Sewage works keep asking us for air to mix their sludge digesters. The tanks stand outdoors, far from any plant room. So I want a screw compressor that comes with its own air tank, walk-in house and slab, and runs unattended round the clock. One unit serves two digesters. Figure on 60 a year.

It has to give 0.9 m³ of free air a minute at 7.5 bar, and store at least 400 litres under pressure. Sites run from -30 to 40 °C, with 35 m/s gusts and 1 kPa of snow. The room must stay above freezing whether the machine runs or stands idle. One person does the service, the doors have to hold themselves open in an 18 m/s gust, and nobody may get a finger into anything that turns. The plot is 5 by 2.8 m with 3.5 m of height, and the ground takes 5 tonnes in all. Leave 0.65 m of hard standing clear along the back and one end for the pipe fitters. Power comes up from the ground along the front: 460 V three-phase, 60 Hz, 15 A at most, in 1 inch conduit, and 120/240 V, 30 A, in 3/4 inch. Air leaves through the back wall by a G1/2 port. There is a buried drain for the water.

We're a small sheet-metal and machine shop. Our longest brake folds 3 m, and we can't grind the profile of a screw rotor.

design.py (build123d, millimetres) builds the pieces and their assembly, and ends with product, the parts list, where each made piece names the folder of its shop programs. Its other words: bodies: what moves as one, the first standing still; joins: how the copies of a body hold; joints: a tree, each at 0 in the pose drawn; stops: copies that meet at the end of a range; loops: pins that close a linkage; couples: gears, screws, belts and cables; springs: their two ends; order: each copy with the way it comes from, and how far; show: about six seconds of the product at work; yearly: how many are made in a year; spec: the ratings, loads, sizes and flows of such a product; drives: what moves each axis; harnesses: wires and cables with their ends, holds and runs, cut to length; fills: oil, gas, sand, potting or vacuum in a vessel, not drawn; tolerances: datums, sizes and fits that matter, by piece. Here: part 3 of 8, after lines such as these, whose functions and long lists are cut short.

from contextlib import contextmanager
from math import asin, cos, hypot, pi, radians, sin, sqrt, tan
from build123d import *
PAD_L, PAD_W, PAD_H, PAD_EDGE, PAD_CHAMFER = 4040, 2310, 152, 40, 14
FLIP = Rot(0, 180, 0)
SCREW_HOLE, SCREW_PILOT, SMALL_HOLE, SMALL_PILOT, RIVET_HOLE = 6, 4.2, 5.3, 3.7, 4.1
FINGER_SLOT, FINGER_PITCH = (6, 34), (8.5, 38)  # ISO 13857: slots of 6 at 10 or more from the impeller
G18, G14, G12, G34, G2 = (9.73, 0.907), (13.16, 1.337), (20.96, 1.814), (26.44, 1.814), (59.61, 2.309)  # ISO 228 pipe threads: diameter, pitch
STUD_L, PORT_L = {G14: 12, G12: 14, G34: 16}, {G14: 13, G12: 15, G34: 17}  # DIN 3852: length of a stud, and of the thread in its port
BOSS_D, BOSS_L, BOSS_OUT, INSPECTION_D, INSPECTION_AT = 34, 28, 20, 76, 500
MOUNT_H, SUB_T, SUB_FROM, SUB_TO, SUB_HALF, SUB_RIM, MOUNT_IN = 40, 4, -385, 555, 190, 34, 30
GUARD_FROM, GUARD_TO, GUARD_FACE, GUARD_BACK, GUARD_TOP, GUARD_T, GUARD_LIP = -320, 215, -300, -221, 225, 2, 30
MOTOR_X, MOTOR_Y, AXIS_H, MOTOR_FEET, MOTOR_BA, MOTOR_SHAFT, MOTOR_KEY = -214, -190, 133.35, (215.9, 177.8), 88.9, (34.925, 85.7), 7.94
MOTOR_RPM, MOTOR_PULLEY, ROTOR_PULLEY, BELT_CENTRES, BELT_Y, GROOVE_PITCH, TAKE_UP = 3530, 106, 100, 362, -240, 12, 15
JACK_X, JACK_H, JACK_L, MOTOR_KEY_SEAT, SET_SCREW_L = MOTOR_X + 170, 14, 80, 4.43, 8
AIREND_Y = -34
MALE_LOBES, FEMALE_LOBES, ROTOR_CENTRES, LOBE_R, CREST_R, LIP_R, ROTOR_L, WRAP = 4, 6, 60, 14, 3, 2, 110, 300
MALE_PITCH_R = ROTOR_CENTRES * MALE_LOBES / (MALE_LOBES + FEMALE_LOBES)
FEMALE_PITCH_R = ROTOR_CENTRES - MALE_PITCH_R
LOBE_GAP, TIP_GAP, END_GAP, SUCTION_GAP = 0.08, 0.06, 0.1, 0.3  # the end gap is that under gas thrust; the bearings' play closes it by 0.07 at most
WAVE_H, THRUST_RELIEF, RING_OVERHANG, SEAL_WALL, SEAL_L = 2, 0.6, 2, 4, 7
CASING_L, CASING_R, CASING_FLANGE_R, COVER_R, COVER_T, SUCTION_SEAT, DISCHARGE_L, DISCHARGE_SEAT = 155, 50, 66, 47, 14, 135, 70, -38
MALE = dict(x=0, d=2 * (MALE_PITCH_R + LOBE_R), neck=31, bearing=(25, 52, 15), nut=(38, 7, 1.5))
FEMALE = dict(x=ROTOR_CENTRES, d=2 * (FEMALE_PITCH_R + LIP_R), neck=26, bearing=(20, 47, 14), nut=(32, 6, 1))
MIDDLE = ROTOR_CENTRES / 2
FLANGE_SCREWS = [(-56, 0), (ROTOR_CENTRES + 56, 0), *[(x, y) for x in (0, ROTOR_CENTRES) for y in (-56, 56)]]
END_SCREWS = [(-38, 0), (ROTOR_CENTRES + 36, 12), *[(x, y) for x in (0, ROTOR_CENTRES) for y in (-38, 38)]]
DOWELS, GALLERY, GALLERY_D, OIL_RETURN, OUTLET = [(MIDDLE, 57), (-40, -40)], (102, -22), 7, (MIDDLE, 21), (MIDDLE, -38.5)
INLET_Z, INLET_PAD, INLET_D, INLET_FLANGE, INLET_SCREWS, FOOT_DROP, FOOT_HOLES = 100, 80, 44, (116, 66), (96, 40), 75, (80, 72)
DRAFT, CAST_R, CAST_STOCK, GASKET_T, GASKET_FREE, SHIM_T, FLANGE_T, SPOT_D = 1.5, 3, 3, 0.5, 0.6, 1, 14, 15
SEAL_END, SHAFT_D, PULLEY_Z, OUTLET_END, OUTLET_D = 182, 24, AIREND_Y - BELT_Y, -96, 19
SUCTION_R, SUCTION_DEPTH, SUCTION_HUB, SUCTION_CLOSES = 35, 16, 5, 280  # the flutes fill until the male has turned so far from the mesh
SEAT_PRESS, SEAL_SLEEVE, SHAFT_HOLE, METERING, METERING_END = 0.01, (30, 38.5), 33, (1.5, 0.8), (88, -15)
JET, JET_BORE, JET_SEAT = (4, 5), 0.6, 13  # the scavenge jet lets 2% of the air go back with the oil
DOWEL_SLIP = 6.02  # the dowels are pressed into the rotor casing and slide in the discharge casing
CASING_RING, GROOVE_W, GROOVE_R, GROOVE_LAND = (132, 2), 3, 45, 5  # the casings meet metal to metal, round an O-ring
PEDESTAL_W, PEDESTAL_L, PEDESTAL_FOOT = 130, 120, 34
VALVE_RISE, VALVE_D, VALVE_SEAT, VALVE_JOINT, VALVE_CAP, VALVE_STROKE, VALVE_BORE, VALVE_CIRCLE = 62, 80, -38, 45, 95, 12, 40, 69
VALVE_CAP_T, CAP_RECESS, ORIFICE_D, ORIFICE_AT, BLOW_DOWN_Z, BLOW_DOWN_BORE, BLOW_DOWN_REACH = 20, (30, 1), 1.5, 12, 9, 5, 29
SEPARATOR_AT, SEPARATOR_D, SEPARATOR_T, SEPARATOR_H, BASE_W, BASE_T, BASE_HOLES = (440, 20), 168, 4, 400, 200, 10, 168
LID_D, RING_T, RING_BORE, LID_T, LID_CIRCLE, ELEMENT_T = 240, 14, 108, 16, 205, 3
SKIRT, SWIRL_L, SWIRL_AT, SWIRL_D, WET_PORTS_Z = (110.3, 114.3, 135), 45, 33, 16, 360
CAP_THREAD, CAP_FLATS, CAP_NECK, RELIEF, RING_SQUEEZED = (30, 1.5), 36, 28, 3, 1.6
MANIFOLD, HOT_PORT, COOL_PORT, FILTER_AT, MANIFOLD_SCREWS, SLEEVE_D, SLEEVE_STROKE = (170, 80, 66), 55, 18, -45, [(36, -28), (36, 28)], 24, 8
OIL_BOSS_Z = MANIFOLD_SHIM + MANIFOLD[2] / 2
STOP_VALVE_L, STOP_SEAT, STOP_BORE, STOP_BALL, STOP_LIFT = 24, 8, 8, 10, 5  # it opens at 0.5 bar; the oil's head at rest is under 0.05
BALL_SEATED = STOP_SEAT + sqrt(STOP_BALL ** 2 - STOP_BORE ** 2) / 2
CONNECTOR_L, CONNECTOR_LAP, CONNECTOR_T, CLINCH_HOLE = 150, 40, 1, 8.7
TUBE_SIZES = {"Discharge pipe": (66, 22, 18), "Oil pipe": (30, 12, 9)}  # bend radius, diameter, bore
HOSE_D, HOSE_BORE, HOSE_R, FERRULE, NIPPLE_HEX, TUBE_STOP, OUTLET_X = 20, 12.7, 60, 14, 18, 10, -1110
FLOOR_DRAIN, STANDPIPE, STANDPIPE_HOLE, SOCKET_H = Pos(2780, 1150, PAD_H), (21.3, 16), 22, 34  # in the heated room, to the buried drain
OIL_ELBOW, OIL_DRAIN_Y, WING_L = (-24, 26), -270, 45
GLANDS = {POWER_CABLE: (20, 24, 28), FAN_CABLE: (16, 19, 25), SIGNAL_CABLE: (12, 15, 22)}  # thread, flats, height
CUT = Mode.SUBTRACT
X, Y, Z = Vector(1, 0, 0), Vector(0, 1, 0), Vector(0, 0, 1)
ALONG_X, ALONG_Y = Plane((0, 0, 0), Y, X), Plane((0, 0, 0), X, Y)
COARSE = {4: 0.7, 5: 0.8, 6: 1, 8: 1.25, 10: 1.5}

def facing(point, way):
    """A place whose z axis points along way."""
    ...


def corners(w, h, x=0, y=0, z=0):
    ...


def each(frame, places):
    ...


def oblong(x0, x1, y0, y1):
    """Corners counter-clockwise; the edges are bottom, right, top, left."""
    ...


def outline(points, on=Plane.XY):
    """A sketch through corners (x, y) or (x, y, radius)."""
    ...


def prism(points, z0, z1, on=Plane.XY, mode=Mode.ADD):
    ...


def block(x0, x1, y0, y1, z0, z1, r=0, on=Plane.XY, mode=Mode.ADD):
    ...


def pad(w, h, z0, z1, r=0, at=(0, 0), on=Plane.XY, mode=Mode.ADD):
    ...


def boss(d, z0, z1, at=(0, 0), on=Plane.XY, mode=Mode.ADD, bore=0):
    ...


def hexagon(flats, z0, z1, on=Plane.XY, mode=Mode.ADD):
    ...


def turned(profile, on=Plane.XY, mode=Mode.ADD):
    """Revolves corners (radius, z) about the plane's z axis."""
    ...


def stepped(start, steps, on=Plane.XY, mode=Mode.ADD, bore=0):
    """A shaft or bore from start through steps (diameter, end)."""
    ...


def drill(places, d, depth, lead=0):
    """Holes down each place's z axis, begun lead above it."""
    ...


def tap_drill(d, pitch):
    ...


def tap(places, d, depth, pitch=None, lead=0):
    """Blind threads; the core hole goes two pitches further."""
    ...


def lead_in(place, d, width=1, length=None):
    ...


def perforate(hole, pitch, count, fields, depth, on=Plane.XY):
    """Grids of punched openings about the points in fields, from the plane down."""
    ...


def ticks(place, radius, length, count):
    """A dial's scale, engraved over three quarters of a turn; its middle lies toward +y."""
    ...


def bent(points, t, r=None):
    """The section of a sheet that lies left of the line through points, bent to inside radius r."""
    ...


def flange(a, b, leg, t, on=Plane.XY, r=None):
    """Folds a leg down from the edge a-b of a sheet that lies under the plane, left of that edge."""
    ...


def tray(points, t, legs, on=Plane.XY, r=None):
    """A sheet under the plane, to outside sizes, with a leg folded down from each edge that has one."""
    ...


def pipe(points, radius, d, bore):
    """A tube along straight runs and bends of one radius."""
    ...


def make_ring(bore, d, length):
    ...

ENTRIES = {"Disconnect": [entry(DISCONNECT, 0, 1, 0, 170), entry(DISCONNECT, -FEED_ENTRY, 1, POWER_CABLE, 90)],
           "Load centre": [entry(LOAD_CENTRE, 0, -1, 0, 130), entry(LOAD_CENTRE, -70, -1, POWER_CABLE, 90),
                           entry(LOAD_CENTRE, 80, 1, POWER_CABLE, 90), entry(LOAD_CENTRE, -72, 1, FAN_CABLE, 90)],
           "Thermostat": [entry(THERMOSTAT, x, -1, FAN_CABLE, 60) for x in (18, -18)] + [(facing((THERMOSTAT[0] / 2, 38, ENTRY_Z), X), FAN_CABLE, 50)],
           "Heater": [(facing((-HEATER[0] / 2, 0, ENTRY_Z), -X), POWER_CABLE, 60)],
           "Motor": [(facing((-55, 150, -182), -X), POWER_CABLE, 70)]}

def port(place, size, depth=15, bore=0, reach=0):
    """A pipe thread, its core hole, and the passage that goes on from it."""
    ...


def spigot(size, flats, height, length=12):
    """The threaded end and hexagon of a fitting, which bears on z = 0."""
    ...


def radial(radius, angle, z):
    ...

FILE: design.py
def make_gauge():
    with BuildPart() as part:
        spigot(G14, 14, 16, 11)
        boss(68, 16, 44)
        boss(60, 41, 44, mode=CUT)
        ticks(Pos(0, 0, 41), 26, 5, 17)
        prism([(-2, -6), (2, -6), (0.4, 26), (-0.4, 26)], 41, 42)
    return part.part


SENSOR_H, PROBE_H = 46, 16


def make_transducer():
    with BuildPart() as part:
        spigot(G14, 19, 8, 8)
        stepped(8, [(18, 34), (12, SENSOR_H)])
    return part.part


def make_probe():
    with BuildPart() as part:
        spigot(G18, 14, 8, 8)
        stepped(-16, [(5, 0), (8, PROBE_H)])
    return part.part


def make_nipple():
    """Its upper stud is adjustable: what it carries is turned into line, and the locknut then seals it with an O-ring."""
    stud = STUD_L[G12]
    with BuildPart() as part:
        spigot(G12, 27, 9, stud)
        boss(G12[0], 9, NIPPLE_HEX + stud)
        hexagon(27, NIPPLE_HEX - 6, NIPPLE_HEX)
        boss(14, -stud, NIPPLE_HEX + stud, mode=CUT)
    return part.part


ELBOW_PORT = facing((OIL_ELBOW[0], 0, OIL_ELBOW[1]), -X)


def make_drain_elbow():
    """Adjustable, with a locknut."""
    with BuildPart() as part:
        spigot(G12, 27, 6, STUD_L[G12])
        boss(G12[0], 6, OIL_ELBOW[1])
        block(OIL_ELBOW[0], 14, -14, 14, OIL_ELBOW[1] - 14, OIL_ELBOW[1] + 14)
        boss(12, -STUD_L[G12], OIL_ELBOW[1], mode=CUT)
        port(ELBOW_PORT, G12, PORT_L[G12], 14, 8 - OIL_ELBOW[0])
    return part.part


def make_standpipe():
    with BuildPart() as part:
        stepped(-PAD_H, [(STANDPIPE[0], 0), (70, 3), (28, SOCKET_H)], bore=STANDPIPE[1])
        port(Pos(0, 0, SOCKET_H), G12, PORT_L[G12])
    return part.part


def make_plug(window=False):
    with BuildPart() as part:
        spigot(G12, 27, 9)
        if window:
            boss(17, 7, 9, mode=CUT)
    return part.part


def make_inspection_plug():
    with BuildPart() as part:
        stepped(-18, [(G2[0], 0), (68, 5)])
        hexagon(32, -10, 5, mode=CUT)
    return part.part


def make_push_in(dip=0):
    """Takes a 6 mm tube; dip is the length of a scavenge pipe under it."""
    with BuildPart() as part:
        spigot(G18, 14, 10, 7)
        boss(12, 10, 20)
        if dip:
            boss(6, -dip, -7)
        stepped(-max(dip, 7), [(4, 6), (6, 20)], mode=CUT)
    return part.part


def make_hose_end():
    with BuildPart() as part:
        spigot(G12, 27, 10, STUD_L[G12])
        boss(25, 10, 40)
        stepped(-STUD_L[G12], [(HOSE_BORE, FERRULE), (HOSE_D, 40)], mode=CUT)
    return part.part


def make_tube_union(size, tube, flats):
    with BuildPart() as part:
        spigot(size, flats, 8, STUD_L[size])
        boss(tube + 5, 8, 12)
        hexagon(flats, 12, 24)
        stepped(-STUD_L[size], [(tube - 4, TUBE_STOP), (tube, 24)], mode=CUT)
    return part.part


def make_oil_stop_valve():
    """A tube union with a spring-loaded ball, which keeps the sump from running into the air end at rest; only sump pressure opens it.
    The oil passes the lifted ball through four flutes of its guide."""
    with BuildPart() as part:
        spigot(G14, 22, STOP_VALVE_L + 8, STUD_L[G14])
        boss(17, STOP_VALVE_L + 8, STOP_VALVE_L + 12)
        hexagon(19, STOP_VALVE_L + 12, STOP_VALVE_L + 24)
        stepped(-STUD_L[G14], [(STOP_BORE, STOP_SEAT), (STOP_BALL + 0.2, BALL_SEATED + STOP_BALL / 2 + STOP_LIFT)], mode=CUT)
        stepped(STOP_VALVE_L, [(18, STOP_VALVE_L + 4), (STOP_BORE, STOP_VALVE_L + TUBE_STOP), (TUBE_SIZES["Oil pipe"][1], STOP_VALVE_L + 24)], mode=CUT)
        drill(corners(9, 9, z=STOP_VALVE_L), 4.5, STOP_VALVE_L - STOP_SEAT)
    return part.part


def make_ball(d):
    with BuildPart() as part:
        Sphere(d / 2)
    return part.part


def make_line(points, radius=HOSE_R, d=HOSE_D, bore=HOSE_BORE):
    """A hose or tube, from its first point."""
    with BuildPart() as part:
        pipe([Vector(p) - Vector(points[0]) for p in points], radius, d, bore)
    return part.part


BALL_VALVE_L, BALL_AT, BALL_D, TRAP_L = 58, 26, 24, 80


def make_ball_valve():
    with BuildPart() as part:
        spigot(G12, 27, 10)
        boss(34, 10, 42)
        hexagon(27, 42, BALL_VALVE_L)
        boss(16, 0, 26, (0, -BALL_AT), ALONG_Y)
        port(Pos(0, 0, BALL_VALVE_L), G12, PORT_L[G12], 14, BALL_VALVE_L + 12)
        boss(8.1, 0, 26, (0, -BALL_AT), ALONG_Y, CUT)
        with Locations((0, 0, BALL_AT)):
            Sphere(BALL_D / 2 + 0.05, mode=CUT)
    return part.part


def make_valve_lever(length=95):
    """With its stem and ball."""
    with BuildPart() as part:
        Sphere(BALL_D / 2)
        boss(8, 0, 33, on=ALONG_Y)
        boss(14, -BALL_D, BALL_D, mode=CUT)
        block(-9, 9, -length, 10, 26, 29, 6, ALONG_Y)
    return part.part


def make_water_separator():
    """A cyclone head with its bowl and float drain; air leaves at z = 0."""
    down = Plane((0, 0, TRAP_L / 2), X, -Y)
    with BuildPart() as part:
        pad(76, 50, 0, TRAP_L, 10)
        turned([(0, 25), (35, 25), (35, 160, 20), (10, 160), (10, 182), (0, 182)], down)
        stepped(-12, [(44, 30), (60, 140)], down, CUT)
        boss(6, 168, 182, on=down, mode=CUT)
        port(Pos(0, 0, TRAP_L), G12, PORT_L[G12], 14, 24)
        port(FLIP, G12, PORT_L[G12], 14, 24)
    return part.part


def make_drain_valve():
    with BuildPart() as part:
        spigot(G12, 27, 12)
        pad(34, 34, 12, 50, 3)
        block(17, 85, -21, 21, 12, 54, 4)
        boss(12, 17, 32, (0, -32), ALONG_Y)
        boss(6, 18, 32, (0, -32), ALONG_Y, CUT)
        boss(10, -12, 25, mode=CUT)
    return part.part


BULKHEAD_IN, BULKHEAD_OUT = 55, 22
BULKHEAD_SCREWS = [Rot(0, 0, 90 + 120 * i) * Pos(26, 0, 3) for i in range(3)]


def make_bulkhead():
    """G1/2 ports at both ends."""
    with BuildPart() as part:
        stepped(-BULKHEAD_IN, [(BOSS_D, 0), (68, 3), (BOSS_D, BULKHEAD_OUT)], bore=tap_drill(*G12))
        port(Pos(0, 0, BULKHEAD_OUT), G12, 16)
        port(Pos(0, 0, -BULKHEAD_IN) * FLIP, G12, 16)
        drill(BULKHEAD_SCREWS, SCREW_HOLE, 3)
    return part.part


def bulkhead_holes(at, screw=SCREW_PILOT):
    return [at] + [(at[0] + p.position.X, at[1] + p.position.Y, screw) for p in BULKHEAD_SCREWS]


# ---- Air end ------------------------------------------------------------------------------
# Asymmetric profile. A lobe's leading flank is an arc about a point of the pitch circle. Behind the tip, its small crest generates
# the flute's steep wall, and the flute's lip generates the lobe's trailing flank; the blow hole between them is under 3 mm2.
LOBE_RATIO, FLANKS = MALE_LOBES / FEMALE_LOBES, {1: LOBE_R, -1: CREST_R}  # side of the lobe: radius at its tip


def swung(point, angle):
    return point[0] * cos(angle) - point[1] * sin(angle), point[0] * sin(angle) + point[1] * cos(angle)


def lip_on_crest(crest):
    """How far the male's tip and the female's lip stand out of the line of centres when that lip passes the crest."""
    arm, reach = MALE["d"] / 2 - crest, crest + LOBE_GAP + LIP_R
    half = LOBE_RATIO * reach / 2
    from_pitch_point = (sqrt(half ** 2 + (1 + LOBE_RATIO) * (arm ** 2 - MALE_PITCH_R ** 2)) - half) / (1 + LOBE_RATIO)
    lip = 2 * asin((from_pitch_point + reach) / (2 * FEMALE_PITCH_R))
    return asin(from_pitch_point * cos(lip / 2) / arm), lip


def male_flank(crest):
    """Where the female's lip passes the male, from the crest to the pitch line, and then the start of the root."""
    (tip, lip), reach = lip_on_crest(crest), LIP_R + LOBE_GAP
    flank = [swung((ROTOR_CENTRES - FEMALE_PITCH_R * cos(a) - reach * sin(a / 2), FEMALE_PITCH_R * sin(a) - reach * cos(a / 2)),
                   (lip - a) / LOBE_RATIO - tip) for a in [lip * share for share in (1, 0.9, 0.8, 0.7, 0.6, 0.5, 0.4, 0)]]
    return flank + [swung((MALE_PITCH_R - reach, 0), lip / LOBE_RATIO - tip)]


def flute_wall(crest, lean):
    """Where the crest passes the female, when their common normal through the pitch point leans so far from the line of centres."""
    arm = MALE["d"] / 2 - crest
    from_pitch_point = sqrt(arm ** 2 - (MALE_PITCH_R * sin(lean)) ** 2) - MALE_PITCH_R * cos(lean)
    reach = from_pitch_point + crest + LOBE_GAP
    return swung((FEMALE_PITCH_R - reach * cos(lean), reach * sin(lean)), -LOBE_RATIO * asin(from_pitch_point * sin(lean) / arm))


def male_section():
    """Its tips are full size; the gap comes off the faces that the other rotor generates."""
    with BuildSketch() as section:
        with BuildLine():
            roots = []
            for turn in [2 * pi * i / MALE_LOBES for i in range(MALE_LOBES)]:
                for side, crest in sorted(FLANKS.items()):
                    *flank, root = [swung((x, side * y), turn) for x, y in male_flank(crest)]
                    RadiusArc(swung((MALE["d"] / 2, 0), turn), flank[0], -side * crest)
                    Spline(*flank)
                    RadiusArc(flank[-1], root, side * (LIP_R + LOBE_GAP))
                    roots.append(root)
            for a, b in zip(roots[1::2], roots[2::2] + roots[:1]):
                RadiusArc(a, b, LIP_R + LOBE_GAP - MALE_PITCH_R)
        make_face()
    return section.face()


def female_section():
    with BuildSketch() as section:
        with BuildLine():
            lands = []
            for turn in [2 * pi * i / FEMALE_LOBES for i in range(FEMALE_LOBES)]:
                for side, crest in FLANKS.items():
                    tip, lip = lip_on_crest(crest)
                    points = [flute_wall(crest, (pi - lip) * i / 20) for i in range(11)] + [swung((FEMALE["d"] / 2, 0), lip - LOBE_RATIO * tip)]
                    *wall, land = [swung((x, -side * y), turn) for x, y in points]
                    RadiusArc(wall[0], wall[-1], -crest - LOBE_GAP) if side > 0 else Spline(*wall)
                    RadiusArc(wall[-1], land, side * LIP_R)
                    lands.append(land)
            for a, b in zip(lands[1::2], lands[2::2] + lands[:1]):
                RadiusArc(a, b, -FEMALE["d"] / 2)
        make_face()
    return section.face()


def nut_seat(rotor):
    return DISCHARGE_SEAT - 2 * rotor["bearing"][2]


def thread_end(rotor):
    """The thread's relief lies under the thrust bearing's ring, so that the locknut has travel to spare."""
    return nut_seat(rotor) + RING_OVERHANG


def seat_d(rotor):
    return rotor["bearing"][0] + SEAT_PRESS


def thread_relief(rotor):
    """DIN 76: the threading tool and the grinding wheel run out in it."""
    return rotor["bearing"][0] - 1.6 * rotor["nut"][2]


def rotor_body(rotor, section, wrap, drive_end):
    """Helical lobes, necks, k5 bearing seats and the locknut's thread. The flanks are milled and polished, not profile ground"""
    add(Solid.extrude_linear_with_rotation(section, (0, 0, 0), (0, 0, ROTOR_L), wrap).moved(Pos(0, 0, END_GAP)))
    stepped(nut_seat(rotor) - rotor["nut"][1] - 1, [(rotor["bearing"][0], nut_seat(rotor)), (thread_relief(rotor), thread_end(rotor)),
                                                    (seat_d(rotor), DISCHARGE_SEAT + SHIM_T), (rotor["neck"], SUCTION_SEAT), *drive_end])


def key_seat(d, width, depth, middle):
    pad(width, KEY_L, d / 2 - depth, d / 2, width / 2 - 0.01, (0, -middle), ALONG_Y, CUT)


KEY_L, KEY_AT, PULLEY_HALF, HUB_END, SET_SCREW_AT = 36, 11, 14, 34, 23
SEAL_SLEEVE_AT = SUCTION_SEAT + MALE["bearing"][2]


def make_male_rotor():
    with BuildPart() as part:
        rotor_body(MALE, male_section(), WRAP, [(seat_d(MALE), PULLEY_Z - PULLEY_HALF), (SHAFT_D, PULLEY_Z + HUB_END)])
        chamfer(part.edges().group_by(Axis.Z)[0] + part.edges().group_by(Axis.Z)[-1], 1)
        key_seat(SHAFT_D, 8, 4, PULLEY_Z + KEY_AT)  # keyed shaft 24
    return part.part


def make_female_rotor():
    with BuildPart() as part:
        rotor_body(FEMALE, female_section(), -WRAP * MALE_LOBES / FEMALE_LOBES, [(seat_d(FEMALE), SUCTION_SEAT + 16)])
        chamfer(part.edges().group_by(Axis.Z)[0] + part.edges().group_by(Axis.Z)[-1], 1)
    return part.part


def barrel_outline(radius, z, gallery=False, outlet=False):
    """The outline round both rotors, with the ears for the oil gallery and the outlet."""
    with BuildSketch(Plane.XY.offset(z)) as sketch:
        with Locations((MIDDLE, 0)):
            SlotCenterToCenter(ROTOR_CENTRES, 2 * radius)
        plain = sketch.face().outer_wire()
        if gallery:
            with Locations(GALLERY):
                Circle(radius - COVER_R + 12)
        if outlet:
            with Locations(OUTLET):
                RectangleRounded(2 * (radius - COVER_R) + 40, 2 * (radius - COVER_R) + 42, 6)
        if gallery or outlet:
            fillet([v for v in sketch.vertices() if plain.distance_to(v) < 1e-3 and min(map(v.distance_to, plain.vertices())) > 1], CAST_R + 1)
    return sketch.sketch


def barrel(radius, z0, z1, taper=0, **ears):
    """With a taper, it has that radius at z1 and grows toward z0."""
    body = extrude(barrel_outline(radius, z1, **ears), z0 - z1, dir=Z, mode=Mode.PRIVATE).solid()
    add(body.draft(body.faces().filter_by(Axis.Z, reverse=True), Plane((0, 0, z1), z_dir=Z * (z1 - z0)), taper) if taper else body)


def cast_pad(place, height, w, h=0, r=0):
    """A boss or pad with draft, from height under the place to the machining stock over it."""
    grown = 2 * height * tan(radians(DRAFT))
    with BuildSketch(Plane(place).offset(-height)) as foot:
        RectangleRounded(w + grown, h + grown, r + grown / 2) if h else Circle((w + grown) / 2)
    extrude(foot.sketch, height + CAST_STOCK, taper=DRAFT)


def drawn_ends(z0, z1, half):
    """Trims both ends so that they draw from the parting y = 0."""
    lean = half * tan(radians(DRAFT))
    prism([(-half, z0), (0, z0 - lean), (half, z0), (half, z1), (0, z1 + lean), (-half, z1)], -200, 200, ALONG_X, Mode.INTERSECT)


def face_off(place, w=400, h=400):
    pad(w, h, 0, 2 * CAST_STOCK + 1, on=Plane(place), mode=CUT)


def on_face(points, z, down=False):
    return [Pos(*p, z) * (FLIP if down else Pos()) for p in points]


INLET_FACE = facing((MIDDLE, INLET_PAD, INLET_Z), Y)
FOOT_FACE = facing((MIDDLE, -FOOT_DROP, CASING_L / 2), -Y)
SCAVENGE_PORT, PROBE_PORT = facing((ROTOR_CENTRES, 62, 38), Y), facing((MIDDLE, OUTLET[1] - 20, -48), -Y)
DISCHARGE_PORT, OIL_PORT = Pos(*OUTLET, OUTLET_END) * FLIP, Pos(*GALLERY, CASING_L + 20)
EYE_SEAT, INJECTION_PLUG = Pos(-ROTOR_CENTRES) * SCAVENGE_PORT, facing((GALLERY[0] + 11, GALLERY[1], ROTOR_L / 2), X)
# The window's lower edges follow the leading lobes' flanks at a volume ratio of 4.5, as 8.6 bar wants; a neck leads to the outlet.
# The tongue between its two wings covers the pocket behind the male's crest, which is open to the suction side.
DISCHARGE_WINDOW = [(18.5, -11, 2.5), (26, -11, 2.5), (30.5, -21, 1.5), (36.5, -10, 20), (38, -2, 2.2), (43, -2, 2.2), (43.5, -14, 6), (52, -22, 2.5),
                    (45, -26, 10), (37, -42, 4), (24, -40, 4), (24, -32, 4), (29, -25, 1), (19, -24.5, 15), (10, -19.5, 2.5)]
WINDOW_DEPTH = 16

def suction_chamber():
    """Cored behind the rotors' suction ends and open to the inlet. The land that stays covers the flutes under compression."""
    reach = swung((2 * SUCTION_R, 0), radians(SUCTION_CLOSES))
    land = [(0, 0), reach, (ROTOR_CENTRES + reach[0], reach[1]), (ROTOR_CENTRES, 0), (ROTOR_CENTRES, CAST_R), (0, CAST_R)]
    with BuildPart(mode=Mode.PRIVATE) as chamber:
        with BuildSketch(Plane.XY.offset(INLET_Z)) as section:
            with Locations((MIDDLE, 0)):
                SlotCenterToCenter(ROTOR_CENTRES, 2 * SUCTION_R)
            for rotor in (MALE, FEMALE):
                with Locations((rotor["x"], 0)):
                    Circle(rotor["neck"] / 2 + SUCTION_HUB, mode=CUT)
            Polygon(*land, align=None, mode=CUT)
            fillet([v for v in section.vertices() if v.Y < 2 * CAST_R], CAST_R + 2)
        extrude(amount=ROTOR_L + SUCTION_DEPTH - INLET_Z)
        fillet(chamber.edges().group_by(Axis.Z)[-1], CAST_R)
    return chamber.part


def rotor_casting():
    """Parted at y = 0."""
    (x, y), lean = GALLERY, tan(radians(DRAFT))
    with BuildPart() as body:
        barrel(CASING_R, 10, CASING_L + 10)
        prism([(x - 20, y - 12), (x + 12, y - 12, 11), (x + 12 + (12 - y) * lean, 0), (x - 6, 26)], 10, CASING_L + 10)
        drawn_ends(10, CASING_L + CAST_STOCK, CASING_R + 1)
    with BuildPart() as part:
        barrel(CASING_FLANGE_R, -10, 30)
        drawn_ends(-CAST_STOCK, 18, CASING_FLANGE_R + 1)
        add(body.part)
        fillet(part.edges(Select.NEW), CAST_R)
        cast_pad(INLET_FACE, INLET_PAD - 30, *INLET_FLANGE, 10)
        fillet(part.edges(Select.NEW), CAST_R)
        for place in (SCAVENGE_PORT, EYE_SEAT):
            cast_pad(place, 14, 22)
            fillet(part.edges(Select.NEW), CAST_R)
        for side in (-1, 1):
            cast_pad(FOOT_FACE * Pos(0, side * FOOT_HOLES[1] / 2), 40, FOOT_HOLES[0] + 28, 24, 8)
            fillet(part.edges(Select.NEW), CAST_R)
    return part.part


def casing_groove(by=0):
    """What lies inside the middle of the O-ring's groove, grown by so much: both bores, the outlet and the oil gallery."""
    with BuildSketch(mode=Mode.PRIVATE) as sketch:
        with Locations((MIDDLE, 0)):
            SlotCenterToCenter(ROTOR_CENTRES, 2 * (GROOVE_R + by))
        plain = sketch.face().outer_wire()
        for at, d in ((OUTLET, OUTLET_D), (GALLERY, GALLERY_D)):
            with Locations(at):
                Circle(d / 2 + GROOVE_LAND + by)
        fillet([v for v in sketch.vertices() if plain.distance_to(v) < 1e-3 and min(map(v.distance_to, plain.vertices())) > 1], 10 - by)
    return sketch.sketch


def make_rotor_casing():
    with BuildPart() as part:
        add(rotor_casting())
        add(suction_chamber(), mode=CUT)
        for face in (FLIP, Pos(0, 0, CASING_L), INLET_FACE, FOOT_FACE):
            face_off(face)
        extrude(casing_groove(GROOVE_W / 2) - casing_groove(-GROOVE_W / 2), RING_SQUEEZED, dir=Z, mode=CUT)
        drill([SCAVENGE_PORT, EYE_SEAT], 25, 0, CAST_STOCK)
        for rotor in (MALE, FEMALE):  # H7 bearing seats
            stepped(0, [(rotor["d"] + 2 * TIP_GAP, ROTOR_L + SUCTION_GAP), (rotor["neck"] + 0.3, SUCTION_SEAT - 2),
                        (rotor["bearing"][1] - 7, SUCTION_SEAT), (rotor["bearing"][1], CASING_L)], Plane((rotor["x"], 0, 0)), CUT)
            lead_in(Pos(rotor["x"], 0, CASING_L), rotor["bearing"][1])
        drill([INLET_FACE], INLET_D, INLET_PAD - 18)
        tap(each(INLET_FACE, corners(*INLET_SCREWS)), 8, 15)
        tap(each(FOOT_FACE, corners(*FOOT_HOLES)), 10, 20)
        tap([EYE_SEAT], 8, 15)
        tap(on_face(FLANGE_SCREWS, 0, True), 8, 13)
        drill(on_face(DOWELS, 0, True), 6, 10)
        tap(on_face(END_SCREWS, CASING_L), 6, 14)
        drill(on_face([GALLERY], CASING_L), GALLERY_D, CASING_L)
        drill(on_face([OIL_RETURN], CASING_L), 5, CASING_L - ROTOR_L)
        tap([INJECTION_PLUG], 6, 11.5, lead=3)
        drill([INJECTION_PLUG], 3, 26)
        port(SCAVENGE_PORT, G18, 9, tap_drill(JET[0], COARSE[JET[0]]), 26)
        tap([SCAVENGE_PORT], JET[0], JET_SEAT + JET[1] + 1)
    return part.part


def discharge_casting():
    """Parted at the stock on its joint face."""
    with BuildPart() as part:
        barrel(CASING_FLANGE_R, CAST_STOCK, -FLANGE_T - 1.5, DRAFT)
        barrel(COVER_R, -FLANGE_T, -DISCHARGE_L - CAST_STOCK, DRAFT, gallery=True, outlet=True)
        fillet(part.edges(Select.NEW), CAST_R)
    return part.part


def make_discharge_casing():
    with BuildPart() as part:
        add(discharge_casting())
        face_off(Pos())
        face_off(Pos(0, 0, -DISCHARGE_L) * FLIP)
        for rotor in (MALE, FEMALE):  # H7 seats for the roller bearings; the thrust bearings stand clear, and take no radial load
            _, d, width = rotor["bearing"]
            stepped(0, [(rotor["neck"] + 0.2, DISCHARGE_SEAT + 2), (d - 7, DISCHARGE_SEAT), (d, DISCHARGE_SEAT - width),
                        (d + THRUST_RELIEF, -DISCHARGE_L)], Plane((rotor["x"], 0, 0)), CUT)
            lead_in(Pos(rotor["x"], 0, -DISCHARGE_L) * FLIP, d)
        prism(DISCHARGE_WINDOW, -WINDOW_DEPTH, 0, mode=CUT)
        drill(on_face([OUTLET], 0), OUTLET_D, DISCHARGE_L)
        drill(on_face([GALLERY, OIL_RETURN], 0), 5, DISCHARGE_L)
        drill(on_face(FLANGE_SCREWS, 0), 9, FLANGE_T)
        drill(on_face(FLANGE_SCREWS, -FLANGE_T), SPOT_D - 1, 8)
        drill(on_face(DOWELS, 0), DOWEL_SLIP, 10)
        tap(on_face(END_SCREWS, -DISCHARGE_L, True), 6, 14)
        drill([PROBE_PORT], 20, 0, 4)
        port(PROBE_PORT, G18, 14)
    return part.part


OIL_GROOVES = [(METERING_END, (ROTOR_CENTRES, 0)), ((ROTOR_CENTRES - 10, 0), (10, 0)), ((0, 0), OIL_RETURN)]
# The covers seat on their gaskets alone; a wave spring before each spigot holds the outer rings against their shoulder.
# the casing's face, the way out from it, where the spigots end, the depth of the pockets
COVERS = {"Drive": (CASING_L, 1, [SUCTION_SEAT + rotor["bearing"][2] + WAVE_H for rotor in (MALE, FEMALE)], 3),
          "Bearing": (-DISCHARGE_L, -1, [nut_seat(rotor) - WAVE_H for rotor in (MALE, FEMALE)], 8)}


def cover_parting(name):
    face, way, spigots, _ = COVERS[name]
    return face - way * (max(abs(end - face) for end in spigots) + CAST_STOCK)


def cover_casting(name):
    """Its inner side is cast flat; the spigots are milled out of it."""
    (face, way, _, _), rise = COVERS[name], 20
    back = face + way * (COVER_T + 1.5)
    with BuildPart(mode=Mode.PRIVATE) as rim:
        barrel(COVER_R - rise * tan(radians(DRAFT)), cover_parting(name), back + way * rise, DRAFT, gallery=True, outlet=name == "Bearing")
    with BuildPart() as part:
        pad(400, 400, *sorted((cover_parting(name), back)))
        for place, d in ((Pos(0, 0, SEAL_END), 54), (OIL_PORT, 22)) if name == "Drive" else ((DISCHARGE_PORT, 38),):
            cast_pad(place, abs(place.position.Z - face) - COVER_T, d)
            fillet(part.edges(Select.NEW), CAST_R)
        add(rim.part, mode=Mode.INTERSECT)
    return part.part


def end_cover(name):
    """What both covers have: spigots that hold the outer rings, and grooves that lead oil through the bearings."""
    face, way, spigots, pocket = COVERS[name]
    joint_face = face + way * GASKET_T
    add(cover_casting(name))
    pad(400, 400, *sorted((joint_face, cover_parting(name))), mode=CUT)
    for rotor, end in zip((MALE, FEMALE), spigots):
        boss(rotor["bearing"][1] - 0.05, *sorted((joint_face, end)), (rotor["x"], 0))
        boss(rotor["bearing"][1] - 8, *sorted((face + way * pocket, end)), (rotor["x"], 0), mode=CUT)
    with BuildSketch(Plane.XY.offset(face + way * 2.5)) as grooves:
        for a, b in OIL_GROOVES:
            SlotCenterPoint(((a[0] + b[0]) / 2, (a[1] + b[1]) / 2), b, 4)
    extrude(grooves.sketch, 10, dir=Z * -way, mode=CUT)
    with BuildSketch(Plane.XY.offset(joint_face)) as metering:  # passes 2 litres a minute from the gallery
        SlotCenterPoint((Vector(GALLERY) + Vector(METERING_END)) / 2, METERING_END, METERING[0])
    extrude(metering.sketch, METERING[1], dir=Z * way, mode=CUT)
    drill(on_face(END_SCREWS, face + way * COVER_T, way < 0), 6.6, COVER_T)
    drill(on_face(END_SCREWS, face + way * COVER_T, way < 0), 12, 0, 5)


def make_drive_cover():
    with BuildPart() as part:
        end_cover("Drive")
        face_off(Pos(0, 0, SEAL_END))
        drill([OIL_PORT], 25, 0, CAST_STOCK)
        # H8 for the shaft seal, which goes in from the inside: pressure pushes it against the wall
        stepped(CASING_L, [(40, SEAL_END - SEAL_WALL), (SHAFT_HOLE, SEAL_END)], mode=CUT)
        lead_in(Pos(0, 0, CASING_L + COVERS["Drive"][3]) * FLIP, 40, 0.5)
        port(OIL_PORT, G14, 13, 6, 20)
    return part.part


def make_bearing_cover():
    with BuildPart() as part:
        end_cover("Bearing")
        face_off(DISCHARGE_PORT)
        port(DISCHARGE_PORT, G34, PORT_L[G34], OUTLET_D, -OUTLET_END - DISCHARGE_L)
    return part.part


def make_casing_ring():
    """As it lies in its groove."""
    path = casing_groove().face().outer_wire()
    with BuildPart() as part:
        with BuildSketch(Plane(path @ 0, z_dir=path % 0)) as cord:
            Circle(CASING_RING[1] / 2)
        sweep(cord.sketch, path)
    return part.part


def make_cover_gasket(outlet=False):
    with BuildPart() as part:
        barrel(COVER_R, 0, GASKET_FREE, gallery=True, outlet=outlet)
        for rotor in (MALE, FEMALE):
            boss(rotor["bearing"][1] + 2, 0, GASKET_FREE, (rotor["x"], 0), mode=CUT)
        for holes, d in ((END_SCREWS, 6.6), ([GALLERY, OIL_RETURN], 6), ([OUTLET] * outlet, OUTLET_D)):
            drill(on_face(holes, GASKET_FREE), d, GASKET_FREE)
    return part.part


def make_inlet_gasket():
    with BuildPart() as part:
        pad(*INLET_FLANGE, 0, GASKET_FREE, 10)
        boss(INLET_D + 1, 0, GASKET_FREE, mode=CUT)
        drill(corners(*INLET_SCREWS, z=GASKET_FREE), 9, GASKET_FREE)
    return part.part


def rolling_sizes(bearing):
    bore, d, _ = bearing
    return (bore + d) / 4, (d - bore) / 4


def make_outer_ring(bearing, balls=False):
    """With its rollers or balls."""
    (_, d, width), (track, element) = bearing, rolling_sizes(bearing)
    with BuildPart() as part:
        boss(d, 0, width, bore=2 * track + element - 1.5)
        with Locations((0, 0, width / 2)):
            with PolarLocations(track, 12):
                Sphere(element / 2) if balls else Cylinder(element / 2, width - 6)
    return part.part


def make_inner_ring(bearing, balls=False):
    (bore, _, width), (track, element) = bearing, rolling_sizes(bearing)
    with BuildPart() as part:
        boss(2 * track - element + (2.5 if balls else -0.04), 0, width, bore=bore)
        if balls:
            with Locations((0, 0, width / 2)):
                Torus(track, element / 2 + 0.02, mode=CUT)
    return part.part


def make_locknut(rotor):
    (d, width, _), bore = rotor["nut"], rotor["bearing"][0]
    with BuildPart() as part:
        turned([(bore / 2, 0), (d / 2 - 3, 0), (d / 2, 2), (d / 2, width), (bore / 2, width)])
        with PolarLocations(d / 2, 4):
            Box(4, 5, 2 * width, mode=CUT)
    return part.part


def make_wave_spring(rotor):
    return make_ring(rotor["bearing"][1] - 8, rotor["bearing"][1] - 0.5, WAVE_H)


def make_shaft_seal():
    with BuildPart() as part:
        turned([(20.1, 0), (20.1, 7), (16, 7), (14.8, 2), (15.5, 1), (17, 1), (17.5, 5), (18.5, 5), (18.5, 0)])
    return part.part


def make_pulley_spacer():
    """Keeps the seal's sleeve, and the bearing's inner ring behind it, from walking along the shaft."""
    with BuildPart() as part:
        boss(SEAL_SLEEVE[0], 0, PULLEY_Z - PULLEY_HALF - SEAL_SLEEVE_AT - SEAL_SLEEVE[1] - 0.1, bore=MALE["bearing"][0] + 0.1)
    return part.part


def make_o_ring(bore, cord):
    with BuildPart() as part:
        Torus((bore + cord) / 2, cord / 2)
    return part.part


def make_set_screw(d, length):
    with BuildPart() as part:
        boss(d, -length, 0)
        hexagon(d / 2, -3, 0, mode=CUT)
    return part.part


def make_scavenge_jet():
    d, length = JET
    with BuildPart() as part:
        boss(d, -length, 0, bore=JET_BORE)
        hexagon(d / 2, -length / 2, 0, mode=CUT)
    return part.part


# ---- Inlet valve --------------------------------------------------------------------------
VALVE_SCREWS = [swung((VALVE_CIRCLE / 2, 0), radians(45 + 90 * i)) for i in range(4)]
VALVE_FOOT, PISTON_AT, SPRING_SEAT, FILTER_SEAT = facing((0, -VALVE_RISE, 0), Y), VALVE_CAP - 12, 40, -50
FILTER_NECK = (47.8, 2.309)  # G1 1/2
NECK_END, NECK_RELIEF, THROAT_D, CHAMBER_D, SPIGOT_RING, CAP_RING = FILTER_SEAT - 25, (44.6, 4), 38, 58, 55, 46
ROD_D, DISC_D, DISC_T, PISTON_WEB, ROD_END = 10, 46, 5, 5, 11.5
DISC_HUB, BLEED_VALVE, BLEED_AT, CHECK_SPRING, GUIDE_NOSE = (16, 29), (6, 10), 14.5, (16.8, 19.2), 15
CHECK_SPRING_L, DISC_VENT = GUIDE_NOSE - VALVE_SEAT - DISC_T, facing((0, DISC_HUB[0] / 2, DISC_T + 3), Y)
ROD_TIP, BLOW_DOWN_PORT = VALVE_SEAT + DISC_T + VALVE_STROKE, facing((0, VALVE_D / 2 - 1, BLOW_DOWN_Z), Y)


def valve_casting():
    """Parted at x = 0."""
    lean, (w, h), back = tan(radians(DRAFT)), INLET_FLANGE, FLANGE_T + 1 - VALVE_RISE
    neck, body, top = FILTER_NECK[0] / 2 + CAST_STOCK, VALVE_D / 2, VALVE_JOINT + CAST_STOCK
    with BuildPart() as part:
        prism([(-w / 2, -h / 2, 10), (0, -h / 2 - lean * w / 2), (w / 2, -h / 2, 10), (w / 2, h / 2, 10),
               (0, h / 2 + lean * w / 2), (-w / 2, h / 2, 10)], -10, 30, Plane(VALVE_FOOT))
        prism([(-w, back - lean * w / 2), (0, back + lean * w / 2), (w, back - lean * w / 2), (w, -VALVE_RISE - 1),
               (0, -VALVE_RISE - 1 - lean * w), (-w, -VALVE_RISE - 1)], -h, h, mode=Mode.INTERSECT)
        turned([(0, NECK_END - CAST_STOCK - lean * neck), (neck, NECK_END - CAST_STOCK), (neck, FILTER_SEAT - CAST_STOCK - 1.5, CAST_R),
                (body, FILTER_SEAT - CAST_STOCK), (body, top + CAST_STOCK), (0, top + CAST_STOCK)])
        boss(INLET_D + 12, 5, VALVE_RISE, on=Plane(VALVE_FOOT))
        fillet(part.edges(Select.NEW), CAST_R - 1)
        prism([(-w, top + lean * (body - w)), (0, top + lean * body), (w, top + lean * (body - w)), (0, 2 * top)], -h, h, Plane.XZ, CUT)
    return part.part


def make_inlet_valve_body():
    with BuildPart() as part:
        add(valve_casting())
        face_off(Pos(0, 0, VALVE_JOINT))
        face_off(Pos(0, 0, NECK_END) * FLIP)
        face_off(VALVE_FOOT * Pos(0, 0, GASKET_T) * FLIP)
        boss(VALVE_D + 1, NECK_END, FILTER_SEAT, mode=CUT, bore=FILTER_NECK[0])
        boss(VALVE_D, FILTER_SEAT - NECK_RELIEF[1], FILTER_SEAT, mode=CUT, bore=NECK_RELIEF[0])
        stepped(NECK_END, [(THROAT_D, VALVE_SEAT), (CHAMBER_D, VALVE_JOINT)], mode=CUT)
        lead_in(Pos(0, 0, VALVE_JOINT), CHAMBER_D)
        boss(INLET_D, 0, VALVE_RISE - 17, on=Plane(VALVE_FOOT), mode=CUT)
        drill(each(VALVE_FOOT, corners(*INLET_SCREWS, z=FLANGE_T)), 9, FLANGE_T)
        drill(each(VALVE_FOOT, corners(*INLET_SCREWS, z=FLANGE_T)), SPOT_D, 0, 4)
        tap(on_face(VALVE_SCREWS, VALVE_JOINT), 5, 13)
    return part.part


def make_inlet_cylinder():
    spigot_r = CHAMBER_D / 2 - 0.05
    with BuildPart() as part:
        turned([(0, GUIDE_NOSE), (11, GUIDE_NOSE), (spigot_r, 35), (spigot_r, VALVE_JOINT), (VALVE_D / 2, VALVE_JOINT), (VALVE_D / 2, VALVE_CAP),
                (0, VALVE_CAP)])
        boss(CHAMBER_D, VALVE_JOINT - 6.5, VALVE_JOINT - 3.5, mode=CUT, bore=SPIGOT_RING)
        boss(CAP_RING + 4.5, VALVE_CAP - RING_SQUEEZED, VALVE_CAP, mode=CUT, bore=CAP_RING - 0.5)
        stepped(GUIDE_NOSE, [(ROD_D, SPRING_SEAT), (23, 62), (VALVE_BORE, VALVE_CAP)], mode=CUT)
        lead_in(Pos(0, 0, VALVE_CAP), VALVE_BORE)
        drill(on_face(VALVE_SCREWS, VALVE_CAP), 5.5, VALVE_CAP - VALVE_JOINT)
        drill([facing((0, -VALVE_D / 2, 65), -Y)], 3, 22)
    return part.part


def make_inlet_cap():
    """The pilot air that shuts the throttle also leaves by the orifice, so the sump falls to 2 bar while idling and empties after a stop."""
    with BuildPart() as part:
        boss(VALVE_D, 0, VALVE_CAP_T, bore=tap_drill(*G18))
        boss(CAP_RECESS[0], 0, CAP_RECESS[1], mode=CUT)
        port(Pos(0, 0, VALVE_CAP_T), G18, 10)
        drill(on_face(VALVE_SCREWS, VALVE_CAP_T), 5.5, VALVE_CAP_T)
        face_off(BLOW_DOWN_PORT)
        port(BLOW_DOWN_PORT, G18, 9, BLOW_DOWN_BORE, BLOW_DOWN_REACH)
        boss(ORIFICE_D, 0, BLOW_DOWN_Z, (0, ORIFICE_AT), mode=CUT)
    return part.part


def make_silencer():
    """Its cone is porous sintered bronze."""
    with BuildPart() as part:
        spigot(G18, 13, 5, 6)
        turned([(0, 5), (5.5, 5), (4, 22, 2), (0, 22)])
        boss(5, -6, 19, mode=CUT)
    return part.part


def make_throttle():
    """It slides on the rod's end as a check valve: suction lifts it, and its light spring or any back flow shuts it.
    The air end then stands at sump pressure, so the oil stops too. To unload, the rod holds it on its seat."""
    with BuildPart() as part:
        stepped(0, [(DISC_D, DISC_T), DISC_HUB])
        boss(ROD_D, DISC_T, DISC_HUB[1], mode=CUT)
        drill([DISC_VENT], 2, 4)
        drill([Pos(BLEED_AT, 0, DISC_T)], BLEED_VALVE[0], DISC_T)
    return part.part


def make_bleed_valve():
    """It lets in the air that keeps the idling rotors from rattling, and none out."""
    d, length = BLEED_VALVE
    with BuildPart() as part:
        boss(d, 0, length)
        boss(2.5, 0, 3, mode=CUT)
        hexagon(3, length - 3, length, mode=CUT)
    return part.part


def make_valve_rod():
    with BuildPart() as part:
        stepped(ROD_TIP, [(ROD_D - 0.05, PISTON_AT), (6, PISTON_AT + ROD_END)])
        rims = part.edges().filter_by(GeomType.CIRCLE)
        chamfer(rims.group_by(Axis.Z)[-1] + rims.group_by(SortBy.RADIUS)[-1], 0.5)
    return part.part


def make_inlet_piston():
    with BuildPart() as part:
        stepped(0, [(VALVE_BORE - 0.1, 4), (VALVE_BORE - 5, 8), (VALVE_BORE - 0.1, 12)], bore=6.1)
        boss(18, PISTON_WEB, 12, mode=CUT)
    return part.part


def make_solenoid():
    with BuildPart() as part:
        spigot(G18, 14, 6, 8)
        pad(30, 30, 6, 34, 2)
        block(-16, 16, 15, 55, 5, 35, 4)
        boss(12, 15, 28, (0, 20), ALONG_X)
        boss(6, 14, 28, (0, 20), ALONG_X, CUT)
        boss(4, -8, 16, mode=CUT)
    return part.part


def make_air_filter():
    """Housing with its paper element; the neck screws on the valve."""
    with BuildPart() as part:
        turned([(FILTER_NECK[0] / 2, 0), (29, 0), (29, 25), (65, 25, 8), (65, 140), (68, 140), (68, 180, 10), (0, 180), (0, 176), (62, 176), (62, 29),
                (48, 29), (48, 165), (0, 165), (0, 160), (FILTER_NECK[0] / 2, 160)])
        drill([radial(49, 60 * i, z) for i in range(6) for z in (60, 95, 130)], 16, 28)
        with Locations((0, 0, 178)):
            with PolarLocations(45, 8):
                Cylinder(9, 6, mode=CUT)
    return part.part


# ---- Drive --------------------------------------------------------------------------------
MOTOR_BOLTS = corners(*MOTOR_FEET, MOTOR_X, MOTOR_Y + MOTOR_BA + MOTOR_FEET[1] / 2)
MOUNTS = corners(SUB_TO - SUB_FROM - 2 * MOUNT_IN, 2 * (SUB_HALF - MOUNT_IN), (SUB_FROM + SUB_TO) / 2)
PEDESTAL_AT = Pos(MOTOR_X + BELT_CENTRES + MIDDLE, AIREND_Y - CASING_L / 2)
PEDESTAL_BOLTS = corners(PEDESTAL_W + PEDESTAL_FOOT + 4, PEDESTAL_L - 30, z=SUB_T)
JACK_AT, JACK_BOLTS, JACK_SCREWS = Pos(JACK_X, 45), [Pos(28, y, 6) for y in (-25, 25)], [facing((6, 0, JACK_H + 12), X)]
MANIFOLD_AT = Pos(SEPARATOR_AT[0] - HOT_PORT, SEPARATOR_AT[1] - SEPARATOR_D / 2 - BOSS_OUT - NIPPLE_HEX - MANIFOLD[1] / 2)
GUARD_SCREWS = [facing((x, -SUB_HALF - 2 * GUARD_T, -22), -Y) for x in (GUARD_FROM + 30, GUARD_FROM + 270, GUARD_TO - 30)]
GUARD_BACK_SCREWS = [facing((x, -SUB_HALF - GUARD_T, -22), -Y) for x in (GUARD_FROM + 90, GUARD_TO - 90)]
GUARD_TOP_SCREWS = [Pos(x, GUARD_BACK - GUARD_LIP / 2, GUARD_TOP) for x in (GUARD_FROM + 40, GUARD_TO - 115)]
MOTOR_FOOT_T, MOTOR_FOOT_HALF, MOTOR_EYE, NUT_BAR = 16, 126, facing((0, 120, -270), Y), (25, 210, 12)
SUBFRAME_NUTS = [Pos(bolt.position.X, bolt.position.Y, -SUB_T) * FLIP
                 for bolt in each(PEDESTAL_AT, PEDESTAL_BOLTS) + each(JACK_AT, JACK_BOLTS) + each(MANIFOLD_AT, on_face(MANIFOLD_SCREWS, 0))
                 + corners(BASE_HOLES, BASE_HOLES, *SEPARATOR_AT)]
GUARD_NUTS = [facing((screw.position.X, SUB_T - SUB_HALF, screw.position.Z), Y) for screw in GUARD_SCREWS + GUARD_BACK_SCREWS]


def make_motor():
    """NEMA 215T, fan cooled; z = 0 is the shaft's shoulder."""
    feet = -MOTOR_BA - MOTOR_FEET[1] / 2
    with BuildPart() as part:
        turned([(0, -8), (42, -8), (46, -22), (108, -30, 14), (108, -330), (126, -330), (126, -440, 30), (0, -440)])
        with Locations(*[Rot(0, 0, a) * Pos(115, 0, -190) for a in (-15, 0, 15, 30, 45, 60, 120, 135, 150, 165, 180, 195)]):
            Box(20, 4, 130)
        block(-55, 55, 100, 185, -245, -135, 6)
        boss(26, -20, 0, on=Plane(MOTOR_EYE))
        drill([MOTOR_EYE], 8, 16)
        for side in (-1, 1):
            prism([(side * x, y) for x, y in ((55, -AXIS_H), (MOTOR_FOOT_HALF, -AXIS_H), (MOTOR_FOOT_HALF, MOTOR_FOOT_T - AXIS_H),
                                              (88, MOTOR_FOOT_T - AXIS_H), (80, -65), (55, -85))], feet - 110, feet + 110)
            block(side * 70, side * MOTOR_FOOT_HALF, -AXIS_H, 36 - AXIS_H, feet - 68, feet + 68)
        drill([facing((side * MOTOR_FEET[0] / 2, MOTOR_FOOT_T - AXIS_H, feet + end * MOTOR_FEET[1] / 2), Y) for side in (-1, 1)
               for end in (-1, 1)], 10.4, MOTOR_FOOT_T)
        boss(40.1, -60, -8, mode=CUT)
        for place, cable, depth in ENTRIES["Motor"]:
            stepped(0, [(GLANDS[cable][0], -8), (60, -depth)], Plane(place), CUT)
        for ring in range(60, 190, 30):
            boss(ring, -440, -437, mode=CUT, bore=ring - 18)
    return part.part


def make_motor_shaft():
    with BuildPart() as part:
        stepped(-60, [(40, 0), MOTOR_SHAFT])
        key_seat(MOTOR_SHAFT[0], MOTOR_KEY, MOTOR_KEY_SEAT, MOTOR_Y - BELT_Y + KEY_AT)
    return part.part


def make_key(width, height):
    with BuildPart() as part:
        pad(width, KEY_L, 0, height, width / 2 - 0.01)
    return part.part


def vee(pitch_d, z, depth):
    """SPZ: 8.5 wide at the pitch line, 2 under the rim, 38 degrees."""
    return [(pitch_d / 2 + h, z + side * (4.25 + h * tan(radians(19)))) for side, h in ((-1, 2), (-1, 2 - depth), (1, 2 - depth), (1, 2))]


def make_pulley(pitch_d, bore, key, key_top):
    hub = round(key_top) + 12
    with BuildPart() as part:
        stepped(-PULLEY_HALF, [(pitch_d + 4, PULLEY_HALF), (2 * hub, HUB_END)], bore=bore)
        for side in (-1, 1):
            turned(vee(pitch_d, side * GROOVE_PITCH / 2, 11), mode=CUT)
        block(-key / 2, key / 2, 0, key_top + 0.3, -PULLEY_HALF, HUB_END, mode=CUT)
        drill([facing((0, hub, SET_SCREW_AT), Y)], 6, 13)
    return part.part


def make_belt():
    """About the motor's axis."""
    lean = asin((MOTOR_PULLEY - ROTOR_PULLEY) / 2 / BELT_CENTRES)
    big, small = ((x + d / 2 * sin(lean), d / 2 * cos(lean)) for x, d in ((0, MOTOR_PULLEY), (BELT_CENTRES, ROTOR_PULLEY)))
    with BuildPart() as part:
        with BuildLine() as path:
            Line(big, small)
            ThreePointArc(small, (BELT_CENTRES + ROTOR_PULLEY / 2, 0), (small[0], -small[1]))
            Line((small[0], -small[1]), (big[0], -big[1]))
            ThreePointArc((big[0], -big[1]), (-MOTOR_PULLEY / 2, 0), big)
        sweep(outline(vee(MOTOR_PULLEY, 0, 8), Plane((0, 0, 0), (sin(lean), cos(lean), 0), (cos(lean), -sin(lean), 0))), path.wire())
    return part.part


def make_subframe():
    with BuildPart() as part:
        tray(oblong(SUB_FROM, SUB_TO, -SUB_HALF, SUB_HALF), SUB_T, (SUB_RIM, 0, SUB_RIM, 0))
        with BuildSketch():
            with Locations(*MOTOR_BOLTS):
                SlotCenterToCenter(2 * TAKE_UP, 11)
        extrude(amount=-SUB_T, mode=CUT)
        drill(MOUNTS + SUBFRAME_NUTS, 9, SUB_T)
        drill(GUARD_NUTS, 7, SUB_T)
    return part.part


def make_nut_bar():
    """Takes two of the motor's bolts under their slots, so that the belts are set with one spanner from above."""
    with BuildPart() as part:
        pad(*NUT_BAR[:2], -NUT_BAR[2], 0)
        drill([Pos(0, side * MOTOR_FEET[1] / 2) for side in (-1, 1)], 10, NUT_BAR[2])
    return part.part


def make_pedestal():
    half, top = PEDESTAL_W / 2, AXIS_H - FOOT_DROP
    line = [(-half - PEDESTAL_FOOT, -SUB_T), (-half, -SUB_T), (-half, -top), (half, -top), (half, -SUB_T), (half + PEDESTAL_FOOT, -SUB_T)]
    with BuildPart() as part:
        prism(bent(line, SUB_T), -PEDESTAL_L / 2, PEDESTAL_L / 2, ALONG_Y)
        drill(corners(*FOOT_HOLES, z=top), 11, SUB_T)
        drill(PEDESTAL_BOLTS, 9, SUB_T)
    return part.part


def make_jack_bracket():
    """Sawn from angle 45 x 6; its screw pushes the motor back to tension the belts."""
    with BuildPart() as part:
        prism([(0, 0), (45, 0), (45, -6), (6, -6), (6, -45), (0, -45)], -40, 40, ALONG_Y)
        drill(JACK_BOLTS, 9, 6)
        drill(JACK_SCREWS, 10, 6)
    return part.part


def make_isolator():
    with BuildPart() as part:
        boss(50, 0, MOUNT_H)
        drill([Pos(0, 0, MOUNT_H), FLIP], 8, 15)
    return part.part


def make_belt_guard():
    """Screwed to the subframe and to the back's lip, it closes a box: 150 N of a hand move it 4 of the 22 mm to the motor's shaft."""
    start, end, face = GUARD_FROM + 2 * GUARD_T, GUARD_TO - 2 * GUARD_T, Plane.XZ.offset(-GUARD_FACE)
    foot, back, low, high = -SUB_HALF - 2 * GUARD_T, GUARD_BACK + GUARD_T, -1, GUARD_TOP - 3 * GUARD_T
    with BuildPart() as part:
        prism(bent([(back, GUARD_TOP), (GUARD_FACE, GUARD_TOP), (GUARD_FACE, -7), (foot, -7), (foot, -SUB_RIM)], GUARD_T), start, end, ALONG_X)
        flange((end, low), (end, high), back - GUARD_FACE, GUARD_T, face)
        flange((start, high), (start, low), back - GUARD_FACE, GUARD_T, face)
        perforate(FINGER_SLOT, (12, 42), (40, 4), [((start + end) / 2, (low + high) / 2)], GUARD_T, face)
        drill(GUARD_SCREWS, 6.6, GUARD_T)
        drill(GUARD_TOP_SCREWS, 8, GUARD_T)
        drill(GUARD_BACK_SCREWS, 16, 0, GUARD_T)
    return part.part


def make_guard_back():
    foot, lip = -SUB_HALF - GUARD_T, GUARD_TOP - 2 * GUARD_T
    with BuildPart() as part:
        prism(bent([(GUARD_BACK - GUARD_LIP, lip), (GUARD_BACK, lip), (GUARD_BACK, -3), (foot, -3), (foot, -SUB_RIM)], GUARD_T),
              GUARD_FROM + GUARD_T + 1, GUARD_TO - GUARD_T - 1, ALONG_X)
        with BuildSketch(Plane.XZ.offset(-GUARD_BACK)):
            with Locations((MOTOR_X, AXIS_H)):
                SlotCenterToCenter(2 * TAKE_UP, MOTOR_SHAFT[0] + 6)
            with Locations((MOTOR_X + BELT_CENTRES, AXIS_H)):
                Circle(SEAL_SLEEVE[0] / 2 + 3)
        extrude(amount=-GUARD_T, mode=CUT)
        drill(GUARD_SCREWS + GUARD_BACK_SCREWS, 6.6, 2 * GUARD_T)
        drill(GUARD_TOP_SCREWS, CLINCH_HOLE, 2 * GUARD_T)
    return part.part


# ---- Separator and oil circuit ------------------------------------------------------------
# Safety valve and transducer sit in the shell, before the element, which can neither cover nor choke them.
SEPARATOR_PORTS = {name: radial(SEPARATOR_D / 2 + BOSS_OUT, angle, z) for name, angle, z in
                   (("oil", -90, OIL_BOSS_Z), ("drain", 0, OIL_BOSS_Z), ("glass", -50, 190), ("filler", -50, 245), ("inlet", 90, 300),
                    ("sensor", 60, WET_PORTS_Z), ("safety", 120, WET_PORTS_Z))}
LID_BOLTS = [swung((LID_CIRCLE / 2, 0), radians(22.5 + 45 * i)) for i in range(8)]


def make_separator_shell():
    with BuildPart() as part:
        boss(SEPARATOR_D, BASE_T, SEPARATOR_H, bore=SEPARATOR_D - 2 * SEPARATOR_T)
        drill(list(SEPARATOR_PORTS.values()), BOSS_D + 0.2, BOSS_OUT + 12)
    return part.part


def make_separator_base():
    with BuildPart() as part:
        pad(BASE_W, BASE_W, 0, BASE_T, 12)
        drill(corners(BASE_HOLES, BASE_HOLES, z=BASE_T), 10, BASE_T)
    return part.part
